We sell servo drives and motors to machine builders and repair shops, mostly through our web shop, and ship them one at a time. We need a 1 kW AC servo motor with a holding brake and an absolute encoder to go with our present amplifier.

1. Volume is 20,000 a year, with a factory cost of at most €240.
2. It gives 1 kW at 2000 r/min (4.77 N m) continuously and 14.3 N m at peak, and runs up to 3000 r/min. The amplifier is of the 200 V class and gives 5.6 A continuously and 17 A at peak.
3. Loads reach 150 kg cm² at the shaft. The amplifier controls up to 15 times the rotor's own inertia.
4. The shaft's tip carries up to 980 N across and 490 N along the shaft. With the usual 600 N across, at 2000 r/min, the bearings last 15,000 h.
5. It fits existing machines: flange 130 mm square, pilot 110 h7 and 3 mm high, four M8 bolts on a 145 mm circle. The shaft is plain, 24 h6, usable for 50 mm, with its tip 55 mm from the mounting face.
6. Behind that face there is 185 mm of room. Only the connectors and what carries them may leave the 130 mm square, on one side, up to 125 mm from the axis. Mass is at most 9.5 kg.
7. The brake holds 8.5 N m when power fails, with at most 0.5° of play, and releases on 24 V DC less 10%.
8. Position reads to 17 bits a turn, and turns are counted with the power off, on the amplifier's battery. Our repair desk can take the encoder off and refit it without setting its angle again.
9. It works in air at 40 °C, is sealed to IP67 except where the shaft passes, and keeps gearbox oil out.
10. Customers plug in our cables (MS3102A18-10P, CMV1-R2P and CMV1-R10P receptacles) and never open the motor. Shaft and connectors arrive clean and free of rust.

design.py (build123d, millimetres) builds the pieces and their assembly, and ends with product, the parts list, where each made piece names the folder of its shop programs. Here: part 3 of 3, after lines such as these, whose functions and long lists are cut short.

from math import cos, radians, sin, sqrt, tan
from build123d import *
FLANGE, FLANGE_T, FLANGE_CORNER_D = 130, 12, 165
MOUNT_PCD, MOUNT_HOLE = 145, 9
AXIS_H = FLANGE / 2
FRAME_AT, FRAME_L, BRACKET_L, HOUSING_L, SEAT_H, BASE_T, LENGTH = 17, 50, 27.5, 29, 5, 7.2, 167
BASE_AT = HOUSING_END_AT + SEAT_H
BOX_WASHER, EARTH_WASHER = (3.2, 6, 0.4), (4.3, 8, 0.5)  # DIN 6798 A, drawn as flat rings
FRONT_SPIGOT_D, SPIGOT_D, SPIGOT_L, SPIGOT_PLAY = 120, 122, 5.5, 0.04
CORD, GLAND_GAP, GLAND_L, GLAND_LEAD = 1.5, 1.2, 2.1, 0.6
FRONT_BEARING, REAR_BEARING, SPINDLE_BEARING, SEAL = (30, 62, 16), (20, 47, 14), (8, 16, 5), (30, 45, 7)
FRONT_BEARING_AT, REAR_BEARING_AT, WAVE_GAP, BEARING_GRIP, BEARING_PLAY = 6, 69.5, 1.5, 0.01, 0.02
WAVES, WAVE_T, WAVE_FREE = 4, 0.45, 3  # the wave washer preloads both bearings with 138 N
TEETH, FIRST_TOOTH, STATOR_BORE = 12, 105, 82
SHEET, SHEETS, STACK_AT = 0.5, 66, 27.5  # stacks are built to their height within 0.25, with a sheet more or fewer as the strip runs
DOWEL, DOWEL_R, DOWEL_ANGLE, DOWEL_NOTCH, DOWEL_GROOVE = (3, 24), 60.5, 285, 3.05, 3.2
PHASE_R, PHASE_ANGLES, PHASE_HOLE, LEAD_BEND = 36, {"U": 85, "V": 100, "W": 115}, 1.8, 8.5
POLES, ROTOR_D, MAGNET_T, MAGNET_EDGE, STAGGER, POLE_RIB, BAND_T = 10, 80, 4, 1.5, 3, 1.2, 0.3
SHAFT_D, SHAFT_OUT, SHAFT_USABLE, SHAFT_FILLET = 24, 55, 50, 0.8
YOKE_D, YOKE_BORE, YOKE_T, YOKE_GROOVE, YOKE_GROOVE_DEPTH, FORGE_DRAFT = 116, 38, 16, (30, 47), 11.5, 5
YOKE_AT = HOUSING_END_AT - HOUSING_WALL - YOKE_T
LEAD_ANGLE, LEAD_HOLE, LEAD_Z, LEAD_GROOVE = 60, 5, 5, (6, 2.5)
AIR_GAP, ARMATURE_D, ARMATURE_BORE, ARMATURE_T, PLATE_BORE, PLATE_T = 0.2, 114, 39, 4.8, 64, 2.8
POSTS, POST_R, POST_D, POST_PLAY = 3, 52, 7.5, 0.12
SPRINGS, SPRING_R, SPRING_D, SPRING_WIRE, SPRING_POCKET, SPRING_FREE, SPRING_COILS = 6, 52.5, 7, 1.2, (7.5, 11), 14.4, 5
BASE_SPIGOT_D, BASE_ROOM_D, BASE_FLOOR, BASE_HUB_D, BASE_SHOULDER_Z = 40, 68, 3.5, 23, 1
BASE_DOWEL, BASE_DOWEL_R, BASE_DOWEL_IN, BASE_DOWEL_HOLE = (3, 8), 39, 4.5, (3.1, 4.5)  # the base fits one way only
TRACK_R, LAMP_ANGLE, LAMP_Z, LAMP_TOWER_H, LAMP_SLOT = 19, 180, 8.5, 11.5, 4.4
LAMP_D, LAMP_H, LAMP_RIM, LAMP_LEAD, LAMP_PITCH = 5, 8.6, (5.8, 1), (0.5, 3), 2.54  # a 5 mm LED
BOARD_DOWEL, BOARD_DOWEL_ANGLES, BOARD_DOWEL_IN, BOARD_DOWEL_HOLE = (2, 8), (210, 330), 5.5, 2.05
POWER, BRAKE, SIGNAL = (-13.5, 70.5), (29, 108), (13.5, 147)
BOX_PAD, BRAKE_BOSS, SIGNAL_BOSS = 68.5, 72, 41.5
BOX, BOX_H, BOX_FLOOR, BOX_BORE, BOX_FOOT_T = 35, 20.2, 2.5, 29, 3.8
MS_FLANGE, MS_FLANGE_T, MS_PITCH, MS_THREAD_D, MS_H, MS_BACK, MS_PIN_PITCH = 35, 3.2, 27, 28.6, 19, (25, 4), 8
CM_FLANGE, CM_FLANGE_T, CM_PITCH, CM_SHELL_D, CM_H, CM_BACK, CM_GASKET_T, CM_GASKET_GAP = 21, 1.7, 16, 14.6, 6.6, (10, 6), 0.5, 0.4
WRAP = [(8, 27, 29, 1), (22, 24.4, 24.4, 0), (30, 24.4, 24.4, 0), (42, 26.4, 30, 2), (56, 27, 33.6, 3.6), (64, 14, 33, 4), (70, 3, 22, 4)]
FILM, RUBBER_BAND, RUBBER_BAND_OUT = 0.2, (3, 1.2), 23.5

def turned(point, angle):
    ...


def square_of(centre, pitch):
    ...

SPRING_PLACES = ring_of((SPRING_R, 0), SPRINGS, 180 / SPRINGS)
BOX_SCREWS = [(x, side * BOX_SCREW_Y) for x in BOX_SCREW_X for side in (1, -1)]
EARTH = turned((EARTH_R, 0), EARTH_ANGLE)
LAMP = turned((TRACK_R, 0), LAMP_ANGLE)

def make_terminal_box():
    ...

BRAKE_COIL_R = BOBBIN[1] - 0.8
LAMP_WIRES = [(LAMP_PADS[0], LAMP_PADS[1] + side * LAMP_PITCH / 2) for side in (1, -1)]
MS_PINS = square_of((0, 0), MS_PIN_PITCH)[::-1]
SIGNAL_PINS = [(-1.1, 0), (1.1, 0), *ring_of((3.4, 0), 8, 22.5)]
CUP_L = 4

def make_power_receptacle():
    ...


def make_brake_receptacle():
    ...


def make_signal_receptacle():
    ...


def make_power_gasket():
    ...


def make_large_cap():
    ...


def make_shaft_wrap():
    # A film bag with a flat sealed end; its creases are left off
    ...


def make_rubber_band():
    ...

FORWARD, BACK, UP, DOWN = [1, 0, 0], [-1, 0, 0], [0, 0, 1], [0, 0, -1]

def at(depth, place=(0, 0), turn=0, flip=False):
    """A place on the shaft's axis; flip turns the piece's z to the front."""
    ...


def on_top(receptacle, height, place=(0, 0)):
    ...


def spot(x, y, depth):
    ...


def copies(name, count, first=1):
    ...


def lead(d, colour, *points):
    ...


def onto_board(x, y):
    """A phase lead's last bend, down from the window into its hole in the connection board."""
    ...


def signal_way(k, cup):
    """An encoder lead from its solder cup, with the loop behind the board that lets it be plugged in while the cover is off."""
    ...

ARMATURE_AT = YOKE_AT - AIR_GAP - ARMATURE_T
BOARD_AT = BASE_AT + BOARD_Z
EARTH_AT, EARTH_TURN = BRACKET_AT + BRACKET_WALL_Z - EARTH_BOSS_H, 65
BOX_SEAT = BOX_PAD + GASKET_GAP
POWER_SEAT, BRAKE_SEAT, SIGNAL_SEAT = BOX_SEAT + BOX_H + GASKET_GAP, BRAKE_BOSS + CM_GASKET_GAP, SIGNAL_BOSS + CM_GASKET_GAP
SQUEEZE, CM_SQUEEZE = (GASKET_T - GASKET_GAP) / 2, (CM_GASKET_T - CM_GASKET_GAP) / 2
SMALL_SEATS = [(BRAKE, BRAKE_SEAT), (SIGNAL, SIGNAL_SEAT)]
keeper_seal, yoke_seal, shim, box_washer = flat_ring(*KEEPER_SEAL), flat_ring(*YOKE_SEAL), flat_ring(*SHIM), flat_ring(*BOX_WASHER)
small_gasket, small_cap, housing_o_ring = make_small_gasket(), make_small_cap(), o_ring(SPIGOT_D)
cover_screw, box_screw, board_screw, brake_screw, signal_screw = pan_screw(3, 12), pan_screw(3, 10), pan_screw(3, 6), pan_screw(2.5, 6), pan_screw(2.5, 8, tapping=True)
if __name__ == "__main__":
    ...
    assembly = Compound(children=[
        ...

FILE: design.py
        on_top(POWER, BOX_SEAT) * make_terminal_box(),  # Terminal box-1
        *[on_top(POWER, BOX_SEAT + BOX_FOOT_T, p) * box_washer for p in BOX_SCREWS],  # Toothed washer
        *[on_top(POWER, BOX_SEAT + BOX_FOOT_T + BOX_WASHER[2], p) * box_screw for p in BOX_SCREWS],  # Box screw
        on_top(POWER, BOX_SEAT + BOX_H - SQUEEZE) * make_power_gasket(),  # Power gasket-1
        on_top(POWER, POWER_SEAT) * make_power_receptacle(),  # Power receptacle-1
        *[on_top(POWER, POWER_SEAT + MS_FLANGE_T, p) * box_washer for p in square_of((0, 0), MS_PITCH)],  # Toothed washer
        *[on_top(POWER, POWER_SEAT + MS_FLANGE_T + BOX_WASHER[2], p) * box_screw for p in square_of((0, 0), MS_PITCH)],  # Box screw
        *[on_top(where, seat - CM_GASKET_GAP - CM_SQUEEZE) * small_gasket for where, seat in SMALL_SEATS],  # Small gasket
        on_top(BRAKE, BRAKE_SEAT) * make_brake_receptacle(),  # Brake receptacle-1
        *[on_top(BRAKE, BRAKE_SEAT + CM_FLANGE_T, p) * brake_screw for p in square_of((0, 0), CM_PITCH)],  # Brake receptacle screw
        on_top(SIGNAL, SIGNAL_SEAT) * make_signal_receptacle(),  # Encoder receptacle-1
        *[on_top(SIGNAL, SIGNAL_SEAT + CM_FLANGE_T, p) * signal_screw for p in square_of((0, 0), CM_PITCH)],  # Encoder receptacle screw
        on_top(POWER, POWER_SEAT + MS_FLANGE_T + MS_H) * make_large_cap(),  # Large cap-1
        *[on_top(where, seat + CM_FLANGE_T + CM_H) * small_cap for where, seat in SMALL_SEATS],  # Small cap
        at(0) * make_shaft_wrap(),  # Shaft wrap-1
        at(-RUBBER_BAND_OUT - RUBBER_BAND[0]) * make_rubber_band(),  # Rubber band-1
    ])

    def made(folder, material, finish):
        return {"folder": folder, "material": material, "finish": finish}

    def bought(name, material, finish, grams, **more):
        return {"bought": name, "material": material, "finish": finish, "grams": grams, **more}

    def put(names, way, travel):
        return {"put": [names] if isinstance(names, str) else names, "from": way, "travel": travel}

    def wound(names):
        return {"put": names, "in_place": "wound"}

    BLACK, STEEL = "#141416 paint", "zinc steel"
    segments = [copies("Stator lamination", SHEETS, 1 + k * SHEETS) for k in range(TEETH)]
    rotor_sheets, insulators, coils, magnets = copies("Rotor lamination", SHEETS), copies("Insulator", 2 * TEETH), copies("Stator coil", TEETH), copies("Magnet", 2 * POLES)
    films = copies("Slot film", 2 * TEETH)
    # At 2000 r/min the pair's basic life is 20,000 h under 620 N at the shaft's tip, and 5,000 h under the 980 N that are allowed at most
    front_bearing = "sealed deep-groove ball bearing 6206-2RS, 30 x 62 x 16"
    # The two O-rings that keep its outer ring from creeping in the aluminium aren't drawn
    rear_bearing = "sealed creep-proof deep-groove ball bearing AC-6204 LLB, 20 x 47 x 14"

    power_cups = {contact: [x - POWER[1], y - POWER[0], AXIS_H + POWER_SEAT - MS_BACK[1] - CUP_L] for contact, (x, y) in zip("ABCD", MS_PINS)}
    phase_pads = {phase: turned((PHASE_R, 0), angle) for phase, angle in PHASE_ANGLES.items()}
    lug_end = Vector(EARTH) + Vector(turned((11.5, 0), EARTH_TURN))
    inward = [0, cos(radians(LEAD_ANGLE)), -sin(radians(LEAD_ANGLE))]

    product = {
        "name": "AC servo motor, 1 kW, with holding brake and absolute encoder",
        "yearly": 20000,
        "pieces": {
            "Front flange": made("front_flange", "aluminium A380", BLACK),
            "Frame": made("frame", "aluminium 6063-T6", BLACK),
            "Rear bracket": made("rear_bracket", "aluminium A380", BLACK),
            "Brake housing": made("brake_housing", "aluminium A380", BLACK),
            "Terminal box": made("terminal_box", "aluminium A380", "#1e1e21 paint"),
            "Box gasket": made("box_gasket", "rubber NBR", "black rubber"),
            "Label": made("label", "PET", "white plastic"),
            "Stator lamination": made("stator_lamination", "electrical steel M400-50A", "steel"),
            "Slot film": made("slot_film", "PET", "#efe6c8 plastic"),  # class F polyester film faced with aramid paper
            "Insulator": made("insulator", "PBT-GF30 V0", "#e6dfc8 plastic"),
            "Connection board": made("connection_board", "FR4", "green plastic"),
            "Shaft": made("shaft", "steel C45", "steel"),
            "Rotor lamination": made("rotor_lamination", "electrical steel M400-50A", "steel"),
            "Balance plate": made("balance_plate", "brass C260", "brass"),
            "Rotor collar": made("rotor_collar", "sintered steel", "steel"),
            "Bearing keeper": made("bearing_keeper", "structural steel S355", STEEL),
            "Brake yoke": made("brake_yoke", "mild steel S235", STEEL),
            "Brake bobbin": made("brake_bobbin", "PBT-GF30 V0", "#e6dfc8 plastic"),
            "Brake spring": made("brake_spring", "spring steel", "steel"),
            "Armature": made("armature", "mild steel S235", "steel"),
            "Brake post": made("brake_post", "sintered steel", "steel"),
            "Brake plate": made("brake_plate", "mild steel S235", "steel"),
            "Brake hub": made("brake_hub", "sintered steel", "steel"),
            "Disc carrier": made("disc_carrier", "steel DC01", "steel"),
            "Brake lining": made("brake_lining", "bakelite", "#5a4630 plastic"),  # a filled phenolic friction compound with a friction of 0.3 at least
            "Coupling disc": {**made("coupling_disc", "PPS-GF40", "#6b5236 plastic"), "flexible": True},
            "Encoder base": made("encoder_base", "aluminium A380", BLACK),
            "Encoder spindle": made("encoder_spindle", "stainless steel 303", "stainless steel"),
            "Spindle spring": made("spindle_spring", "spring steel", "steel"),
            "Encoder board": made("encoder_board", "FR4", "green plastic"),
            "Cover gasket": made("cover_gasket", "rubber NBR", "black rubber"),
            "Encoder cover": made("encoder_cover", "PBT-GF30", "#2c2d30 plastic"),

            # Wire and tape are bought; the maker winds the coils and the band, which are drawn solid
            "Stator coil": bought("enamelled copper wire 0.95 mm, class F, 51 turns wound on the tooth: motor stator coil 5.6 A", "copper", "copper", 39),
            "Brake coil": bought("enamelled copper wire 0.35 mm, 660 turns wound on the bobbin: brake coil 24 V 20 W, 29 ohm", "copper", "copper", 139),
            "Magnet": bought("crowned NdFeB rotor magnet N38SH, 21.6 x 16.4 x 4, nickel-plated", "NdFeB", "nickel", 8.6),
            "Magnet band": bought("resin-impregnated glass banding tape", "glass fibre", "#c9b56a plastic", 5),
            "Front bearing inner": bought(front_bearing, "bearing steel 100Cr6", "steel", 65),
            "Front bearing outer": bought(front_bearing, "bearing steel 100Cr6", "steel", 135),
            "Rear bearing inner": bought(rear_bearing, "bearing steel 100Cr6", "steel", 33),
            "Rear bearing outer": bought(rear_bearing, "bearing steel 100Cr6", "steel", 72),
            "Spindle bearing inner": {"bought": "BEARING 688"},
            "Spindle bearing outer": {"bought": "BEARING 688"},
            "Oil seal": bought("radial shaft seal DIN 3760 A 30 x 45 x 7 NBR", "rubber NBR", "black rubber", 9),
            "Wave washer": bought(f"wave spring washer for a 47 mm bearing, 46.4 x 40 x {WAVE_T}, {WAVES} waves, free height {WAVE_FREE}, 138 N at {WAVE_GAP}", "spring steel", "blackened steel", 1.5, flexible=True),
            "Bearing circlip": bought("circlip DIN 471 30 x 1.5", "spring steel", "blackened steel", 3.3, flexible=True),
            "Hub circlip": bought("circlip DIN 471 17 x 1", "spring steel", "blackened steel", 0.8, flexible=True),
            "Spindle clip": {"bought": "DIN6799 6"},
            "Hub key": bought("parallel key DIN 6885 A 5 x 5 x 12", "steel C45", "steel", 2.1),
            "Flange O-ring": {"bought": f"ORING {FRONT_SPIGOT_D}x{CORD}"},
            "Housing O-ring": {"bought": f"ORING {SPIGOT_D}x{CORD}"},
            "Encoder O-ring": {"bought": f"ORING {BASE_SPIGOT_D}x{CORD}"},
            "Code disc": bought("chrome-on-glass nonius code disc, 46 x 10 x 1", "glass", "clear", 4),
            "Turn magnet": bought("diametrically magnetised NdFeB disc magnet N35SH, 6 x 3, nickel-plated", "NdFeB", "nickel", 0.6),
            # Lamp, detector and connector take the brake housing's heat, and are of the grades for 105 C or more
            "Encoder lamp": bought("collimated infrared LED 850 nm 20 mA, 5 mm, on two leads", "plastic", "clear", 0.4),
            "Detector": bought("phased-array photodetector chip for nonius encoders, 3.3 V", "plastic", "black plastic", 0.1),
            "Detector mask": bought("chrome-on-glass reticle 4.4 x 5 x 0.8", "glass", "clear", 0.05),
            "Board connector": bought("JST GH 6-way side-entry header with its keyed plug", "plastic", "white plastic", 0.4),
            "Power receptacle": bought("circular receptacle MS3102A18-10P, 4 pins, 23 A 500 V", "aluminium", "#2a2b2b paint", 38),
            "Brake receptacle": bought("circular receptacle CMV1-R2P, 2 pins, 10 A", "zinc", "nickel", 9),
            "Encoder receptacle": bought("circular receptacle CMV1-R10P, 10 pins, 3 A", "zinc", "nickel", 9),
            "Power gasket": bought("flange gasket for a size 18 receptacle, NBR 1 mm", "rubber NBR", "black rubber", 0.8),
            "Small gasket": bought("flange gasket for a CMV1 receptacle, NBR 0.5 mm", "rubber NBR", "black rubber", 0.2),
            "Large cap": bought("flanged dust cap for a size 18 receptacle", "LDPE", "#c8202c plastic", 1.6),
            "Small cap": bought("flanged dust cap for a CMV1 receptacle", "LDPE", "#c8202c plastic", 0.6),
            "Shaft wrap": bought("anti-rust polythene film bag", "LDPE", "clear", 0.6, flexible=True),
            "Rubber band": bought("rubber band 3 x 1.2", "rubber NR", "#c8913c rubber", 0.3),
            "Earth lug": bought("crimp ring terminal M4 for 1.25 mm2", "copper", "tin", 0.7),
            "Spring washer": bought("spring washer DIN 127 B M5", "spring steel", STEEL, 0.4),
            "Toothed washer": bought("serrated lock washer DIN 6798 A M3", "spring steel", STEEL, 0.05),
            "Earth washer": bought("serrated lock washer DIN 6798 A M4", "spring steel", STEEL, 0.1),
            "Keeper screw seal": bought("bonded sealing washer M3, 3.6 x 7.5 x 1, steel with an NBR lip", "steel", STEEL, 0.2),
            "Yoke screw seal": bought("bonded sealing washer M5, 5.7 x 9 x 1, steel with an NBR lip", "steel", STEEL, 0.2),
            "Gap shim": bought("shim DIN 988 4 x 8 x 0.5", "steel", "steel", 0.15),
            "Stator dowel": {"bought": f"ISO2338 {DOWEL[0]}x{DOWEL[1]}"},

            "Base dowel": {"bought": f"ISO2338 {BASE_DOWEL[0]}x{BASE_DOWEL[1]}"},
            "Board dowel": {"bought": f"ISO2338 {BOARD_DOWEL[0]}x{BOARD_DOWEL[1]}"},
            # Screws into metal that have no lock washer go in with thread-locker
            "Flange screw": {"bought": "ISO4762 M5x20", "finish": STEEL},
            "Bracket screw": {"bought": "ISO4762 M5x40", "finish": STEEL},
            "Housing bolt": {"bought": "ISO4762 M5x70", "finish": STEEL},
            "Yoke screw": {"bought": "ISO4762 M5x12", "finish": STEEL},
            "Keeper screw": {"bought": "ISO7380 M3x25", "finish": STEEL},
            "Post screw": {"bought": "ISO7380 M4x20", "finish": STEEL},
            "Base screw": {"bought": "ISO4762 M4x12", "finish": STEEL},
            "Earth screw": {"bought": "ISO7045 M4x8", "finish": STEEL},
            "Cover screw": {"bought": "ISO7045 M3x12", "finish": STEEL},
            "Box screw": {"bought": "ISO7045 M3x10", "finish": STEEL},
            "Board screw": {"bought": "ISO7045 M3x6", "finish": STEEL},
            "Brake receptacle screw": {"bought": "ISO7045 M2.5x6", "finish": STEEL},
            "Encoder receptacle screw": {"bought": "TAPPING 2.5x8", "finish": STEEL},
        },
        "bodies": {
            "stator": ["Front flange-1"],
            # The friction disc also floats on its spline, and the Oldham disc slides on its tangs
            "rotor": ["Shaft-1", *rotor_sheets, *magnets, "Magnet band-1", *copies("Balance plate", 2), "Rotor collar-1", "Front bearing inner-1", "Rear bearing inner-1", "Bearing circlip-1",
                      "Hub key-1", "Brake hub-1", "Hub circlip-1", "Disc carrier-1", *copies("Brake lining", 2), "Coupling disc-1", "Encoder spindle-1", *copies("Spindle bearing inner", 2),
                      "Spindle clip-1", "Code disc-1", "Turn magnet-1", "Shaft wrap-1", "Rubber band-1"],
            "armature": ["Armature-1"],
        },
        "joins": [
            # The sheets carry a bonding varnish and are baked to stacks
            *[[a, b, "glue"] for sheets in (*segments, rotor_sheets) for a, b in zip(sheets, sheets[1:])],
            *[[a[SHEETS // 2], b[SHEETS // 2], "weld"] for a, b in zip(segments, segments[1:] + segments[:1])],
            *[[sheets[k], "Frame-1", "glue"] for sheets in segments for k in (0, -1)],
            # Impregnating resin bonds dowel, films, insulators and coils
            ["Stator dowel-1", "Frame-1", "glue"],
            *[[name, segments[k % TEETH][SHEETS // 2], "glue"] for k, name in enumerate(films)],
            *[[name, segments[k % TEETH][0 if k < TEETH else -1], "glue"] for k, name in enumerate(insulators)],
            *[[name, insulators[k], "glue"] for k, name in enumerate(coils)],
            *[[name, "Connection board-1", "solder"] for name in coils],
            *[[name, rotor_sheets[SHEETS // 4 if k < POLES else -SHEETS // 4], "glue"] for k, name in enumerate(magnets)],
            ["Magnet band-1", "Magnet-1", "glue"],
            # Retaining compound fills the play of the core's bore and keyway
            *[[name, "Shaft-1", "glue"] for name in (rotor_sheets[0], rotor_sheets[-1], *copies("Balance plate", 2))],
            ["Rotor collar-1", "Shaft-1", "press"],
            ["Front bearing inner-1", "Shaft-1", "press"],
            ["Rear bearing inner-1", "Shaft-1", "press"],
            ["Brake hub-1", "Shaft-1", "press"],
            ["Oil seal-1", "Front flange-1", "press"],
            ["Label-1", "Frame-1", "glue"],
            *[[name, "Disc carrier-1", "glue"] for name in copies("Brake lining", 2)],
            # The brake's coil is potted in the yoke, and its sleeved leads in their hole; the resin isn't drawn
            ["Brake coil-1", "Brake bobbin-1", "glue"],
            ["Brake bobbin-1", "Brake yoke-1", "glue"],
            *[[name, "Encoder spindle-1", "press"] for name in copies("Spindle bearing inner", 2)],
            *[[name, "Encoder base-1", "glue"] for name in copies("Spindle bearing outer", 2)],
            ["Code disc-1", "Encoder spindle-1", "glue"],
            ["Turn magnet-1", "Encoder spindle-1", "glue"],
            ["Base dowel-1", "Brake housing-1", "press"],
            *[[name, "Encoder base-1", "press"] for name in copies("Board dowel", 2)],
            ["Encoder lamp-1", "Encoder base-1", "glue"],
            ["Detector-1", "Encoder board-1", "solder"],
            ["Detector mask-1", "Detector-1", "glue"],
            ["Board connector-1", "Encoder board-1", "solder"],
            ["Large cap-1", "Power receptacle-1", "press"],
            ["Small cap-1", "Brake receptacle-1", "press"],
            ["Small cap-2", "Encoder receptacle-1", "press"],
            # The band grips the shaft through the film
            ["Rubber band-1", "Shaft wrap-1", "tie"],
            ["Rubber band-1", "Shaft-1", "tie"],
        ],
        "joints": [
            {"name": "shaft", "type": "hinge", "on": "stator", "moves": "rotor", "at": spot(0, 0, FRONT_BEARING_AT + FRONT_BEARING[2] / 2), "axis": FORWARD},
            {"name": "brake", "type": "slide", "on": "stator", "moves": "armature", "at": spot(0, 0, ARMATURE_AT), "axis": BACK, "range": [0, AIR_GAP]},
        ],
        "stops": [
            {"joint": "brake", "at": 0, "between": ["Armature-1", "Brake lining-2"]},
            {"joint": "brake", "at": AIR_GAP, "between": ["Armature-1", "Brake yoke-1"]},
        ],
        "springs": [{"copy": f"Brake spring-{k + 1}", "from": ["stator", spot(*p, YOKE_AT + SPRING_POCKET[1])], "to": ["armature", spot(*p, YOKE_AT - AIR_GAP)]} for k, p in enumerate(SPRING_PLACES)],
        # 0.85 N m/A: 4.77 N m at 5.6 A, 14.3 N m at 17 A; 3000 r/min at most
        "drives": [{"joint": "shaft", "by": ["Stator coil-1", "Magnet-1"], "rated": 4.77, "peak": 14.3, "speed": 18000, "brake": True}],
        # The payload is the 980 N that the shaft's tip may carry; the motor turns up to 15 times its rotor's inertia
        "tools": [{"on": "Shaft-1", "at": spot(0, 0, -SHAFT_OUT), "payload_kg": 100}],
        # The supplies come from the amplifier's cabinet, which is left out; it holds the breaker, the overload protection, the brake's fuse and the battery:
        #   U, V, W: 128 V, 5.6 A, 17 A peak, power receptacle's A, B, C -> three leads of 1.25 mm2 -> connection board -> twelve coils in star
        #   earth: power receptacle's D -> green lead -> ring terminal under its own screw in the rear bracket;
        #     the housings meet on bare faces, and toothed washers bite through the paint of box and receptacle
        #   brake: 24 V, 0.83 A, through the amplifier's relay and the emergency stop, brake receptacle -> two leads -> brake coil
        #   encoder: 5 V 0.1 A, ground, RS-485 pair, battery 3.6 V and shield, encoder receptacle -> six leads -> plug on the encoder board, where a TVS array clamps the pair
        #   battery: 15 uA for the encoder's controller and its two turn latches; optics, memory and line driver run on the 5 V alone
        #   lamp: 15 mA from the encoder board's 3.3 V rail -> two leads
        # Power and brake leads are drawn without the slack that lets their receptacles be lifted for soldering
        "cables": [
            *[lead(2.2, colour, [power_cups[cup], DOWN], [spot(POWER[0] + side, BOX_PAD + 1, depth), [slant, 0, -1]], *onto_board(*phase_pads[phase]))
              for phase, colour, cup, side, depth, slant in (("U", "red", "A", 4.6, 76, -0.6), ("V", "white", "B", 1.5, 78, -0.3), ("W", "black", "C", -1.5, 78, -0.3))],
            lead(2.2, "green", [power_cups["D"], DOWN], [spot(POWER[0] - 4.6, BOX_PAD + 1, 75.5), [-0.5, 0, -1]], [spot(lug_end.X, lug_end.Y, EARTH_AT - 1.8), [0, cos(radians(EARTH_TURN)), -sin(radians(EARTH_TURN))]]),
            *[lead(1.3, "yellow", [spot(BRAKE[0], BRAKE_SEAT - CM_BACK[1] - 2, BRAKE[1] + side * 1.5), DOWN], [spot(*turned((YOKE_D / 2 - 2, 0), LEAD_ANGLE), YOKE_AT + LEAD_Z + side), inward],
                   [spot(*turned((BRAKE_COIL_R, 0), LEAD_ANGLE), YOKE_AT + LEAD_Z + side), inward]) for side in (1, -1)],
            # From the plug's way 6 to its way 1: shield, battery, the pair, ground and 5 V
            *[lead(0.8, colour, *signal_way(k, SIGNAL_PINS[cup])) for k, (colour, cup) in enumerate((("green", 4), ("orange", 2), ("white", 0), ("blue", 1), ("black", 9), ("red", 7)))],
            *[lead(0.7, colour, [spot(LAMP[0], y, BASE_AT + LAMP_Z - LAMP_LEAD[1] + 0.5), [0, 1, 0]], [spot(LAMP[0] - 5, y, BASE_AT + LAMP_Z - LAMP_LEAD[1] + 0.5), [0, 1, 0]], [spot(x, y, BOARD_AT), BACK]) for (x, y), colour in zip(LAMP_WIRES, ("red", "black"))],
        ],
        "order": [
            *[{"group": f"segment {k + 1}", "steps": [
                {"put": sheets[:1]}, *[put(sheet, BACK, 2) for sheet in sheets[1:]],
                put([films[k], films[TEETH + k]], BACK, 40), put(insulators[k], FORWARD, 10), put(insulators[TEETH + k], BACK, 10), wound([coils[k]])]} for k, sheets in enumerate(segments)],
            {"group": "wound stator", "steps": [
                {"put": ["@segment 1"]}, *[put(f"@segment {k + 1}", BACK, 60) for k in range(1, TEETH)], put("Connection board-1", BACK, 10), put("Stator dowel-1", BACK, 40), put("Frame-1", FORWARD, 60)]},
            {"group": "rotor", "steps": [
                {"put": ["Shaft-1"]}, put("Balance plate-1", BACK, 100),
                *[put(sheet, BACK, 100) for sheet in rotor_sheets[:SHEETS // 2]], put(magnets[:POLES], BACK, 100),
                *[put(sheet, BACK, 100) for sheet in rotor_sheets[SHEETS // 2:]], put(magnets[POLES:], BACK, 100),
                put("Balance plate-2", BACK, 65), put("Rotor collar-1", BACK, 60), wound(["Magnet band-1"]), put("Bearing keeper-1", FORWARD, 85),
                put(["Front bearing inner-1", "Front bearing outer-1"], FORWARD, 80), put("Bearing circlip-1", FORWARD, 65), put(["Rear bearing inner-1", "Rear bearing outer-1"], BACK, 55),
                # The hub is pressed on while the bare shaft's drive end stands on the anvil, so that no bearing takes the force
                put("Hub key-1", [0, -1, 0], 10), put("Brake hub-1", BACK, 35), put("Hub circlip-1", BACK, 25)]},
            {"group": "bracket", "steps": [
                {"put": ["Rear bracket-1"]}, put("Wave washer-1", FORWARD, 25), put("Earth lug-1", FORWARD, 25), put("Earth washer-1", FORWARD, 25), put("Earth screw-1", FORWARD, 25), put("Housing O-ring-1", FORWARD, 10)]},
            {"group": "friction disc", "steps": [{"put": ["Disc carrier-1"]}, put("Brake lining-1", FORWARD, 5), put("Brake lining-2", BACK, 5)]},
            {"group": "magnet coil", "steps": [{"put": ["Brake bobbin-1"]}, wound(["Brake coil-1"])]},
            {"group": "brake", "steps": [
                {"put": ["Brake yoke-1"]}, put("@magnet coil", FORWARD, 15), put(copies("Brake spring", SPRINGS), FORWARD, 15), put(copies("Brake post", POSTS), FORWARD, 10),
                put("Armature-1", FORWARD, 15), put("@friction disc", FORWARD, 10), put(copies("Gap shim", POSTS), FORWARD, 10), put("Brake plate-1", FORWARD, 10), put(copies("Post screw", POSTS), FORWARD, 25),
                put("Brake housing-1", BACK, 35), put(copies("Yoke screw seal", 4), BACK, 10), put(copies("Yoke screw", 4), BACK, 20), put("Base dowel-1", BACK, 10), put("Housing O-ring-2", FORWARD, 10)]},
            {"group": "spindle", "steps": [
                {"put": ["Encoder spindle-1"]}, put(["Spindle bearing inner-2", "Spindle bearing outer-2"], FORWARD, 25), put("Spindle spring-1", FORWARD, 20),
                put(["Spindle bearing inner-1", "Spindle bearing outer-1"], FORWARD, 15), put("Spindle clip-1", DOWN, 12), put("Turn magnet-1", BACK, 5)]},
            # The mask is aligned to the board's dowel holes, and bonded at its height over the board, in a jig
            {"group": "reading board", "steps": [
                {"put": ["Encoder board-1"]}, put("Detector-1", FORWARD, 5), put("Detector mask-1", FORWARD, 5), put("Board connector-1", BACK, 5)]},
            # The disc is nudged under a microscope until its tracks run true within 0.003 on the turning spindle; then its adhesive is cured by ultraviolet light
            {"group": "encoder", "steps": [
                {"put": ["Encoder base-1"]}, put(copies("Board dowel", 2), BACK, 10), put("Encoder lamp-1", BACK, 20), put("@spindle", BACK, 30), put("Code disc-1", BACK, 10),
                put("@reading board", BACK, 10), put(copies("Board screw", 3), BACK, 10), put("Encoder O-ring-1", FORWARD, 10)]},
            {"group": "cover", "steps": [
                {"put": ["Encoder cover-1"]}, put("Small gasket-2", UP, 10), put("Encoder receptacle-1", UP, 15), put(copies("Encoder receptacle screw", 4), UP, 15)]},
            {"put": ["Front flange-1"]}, put("@rotor", BACK, 80), put(copies("Keeper screw seal", 4), FORWARD, 10), put(copies("Keeper screw", 4), FORWARD, 30),
            put("Flange O-ring-1", BACK, 110), put("@wound stator", BACK, 110), put(copies("Spring washer", 4), FORWARD, 15), put(copies("Flange screw", 4), FORWARD, 30),
            put("@bracket", BACK, 60), put(copies("Spring washer", 2, 5), BACK, 10), put(copies("Bracket screw", 2), BACK, 45),
            # The brake is released with 24 V on its leads while it goes on; the spline is in view through the yoke's bore
            put("@brake", BACK, 40), put(copies("Spring washer", 4, 7), BACK, 10), put(copies("Housing bolt", 4), BACK, 75),
            put("Oil seal-1", FORWARD, 65),
            # The spindle is turned until its tang drops into the coupling; the harness is plugged in before the cover closes
            put("Coupling disc-1", BACK, 30), put("@encoder", BACK, 15), put(copies("Base screw", 4), BACK, 20),
            put("Cover gasket-1", BACK, 25), put("@cover", BACK, 30), put(copies("Cover screw", 4), BACK, 30),
            put("Box gasket-1", UP, 10), put("Terminal box-1", UP, 10), put(copies("Toothed washer", 4), UP, 20), put(copies("Box screw", 4), UP, 25),
            put(["Power gasket-1", "Small gasket-1"], UP, 10), put(["Power receptacle-1", "Brake receptacle-1"], UP, 15), put(copies("Toothed washer", 4, 5), UP, 25),
            put([*copies("Box screw", 4, 5), *copies("Brake receptacle screw", 4)], UP, 25),
            put("Label-1", [0, -1, 0], 10), put(["Large cap-1", *copies("Small cap", 2)], UP, 20), put("Shaft wrap-1", FORWARD, 50), {"put": ["Rubber band-1"], "in_place": "tied"},
        ],
        "show": [
            {"move": {"brake": AIR_GAP}, "seconds": 0.3},
            {"move": {"shaft": 90}, "seconds": 0.8},
            {"move": {"shaft": -135}, "seconds": 1.1},
            {"move": {"shaft": 1080}, "seconds": 3.5},
            {"move": {"brake": 0}, "seconds": 0.3},
        ],
        "stands": False,
        "mounted": ["Front flange-1"],
        "carries": [{"on": ["Shaft-1"], "newtons": 980}],
        "spec": {
            "size": [WRAP[-1][0] + LENGTH, FLANGE, None],  # 222 long without the wrap
            "grams": 8200,
            "mates": [["Front flange-1", f"PCD {MOUNT_PCD}"]],
            "volts": 200,
            "watts": 1000,
            "ip": 67,  # except where the shaft passes its lip seal
            "loads": [{"on": "Shaft-1", "newtons": 980, "way": DOWN, "at": spot(0, 0, -SHAFT_OUT)}, {"on": "Shaft-1", "newtons": 490, "way": BACK, "at": spot(0, 0, -SHAFT_OUT)}, {"joint": "shaft", "newton_metres": 14.3}],
        },
    }
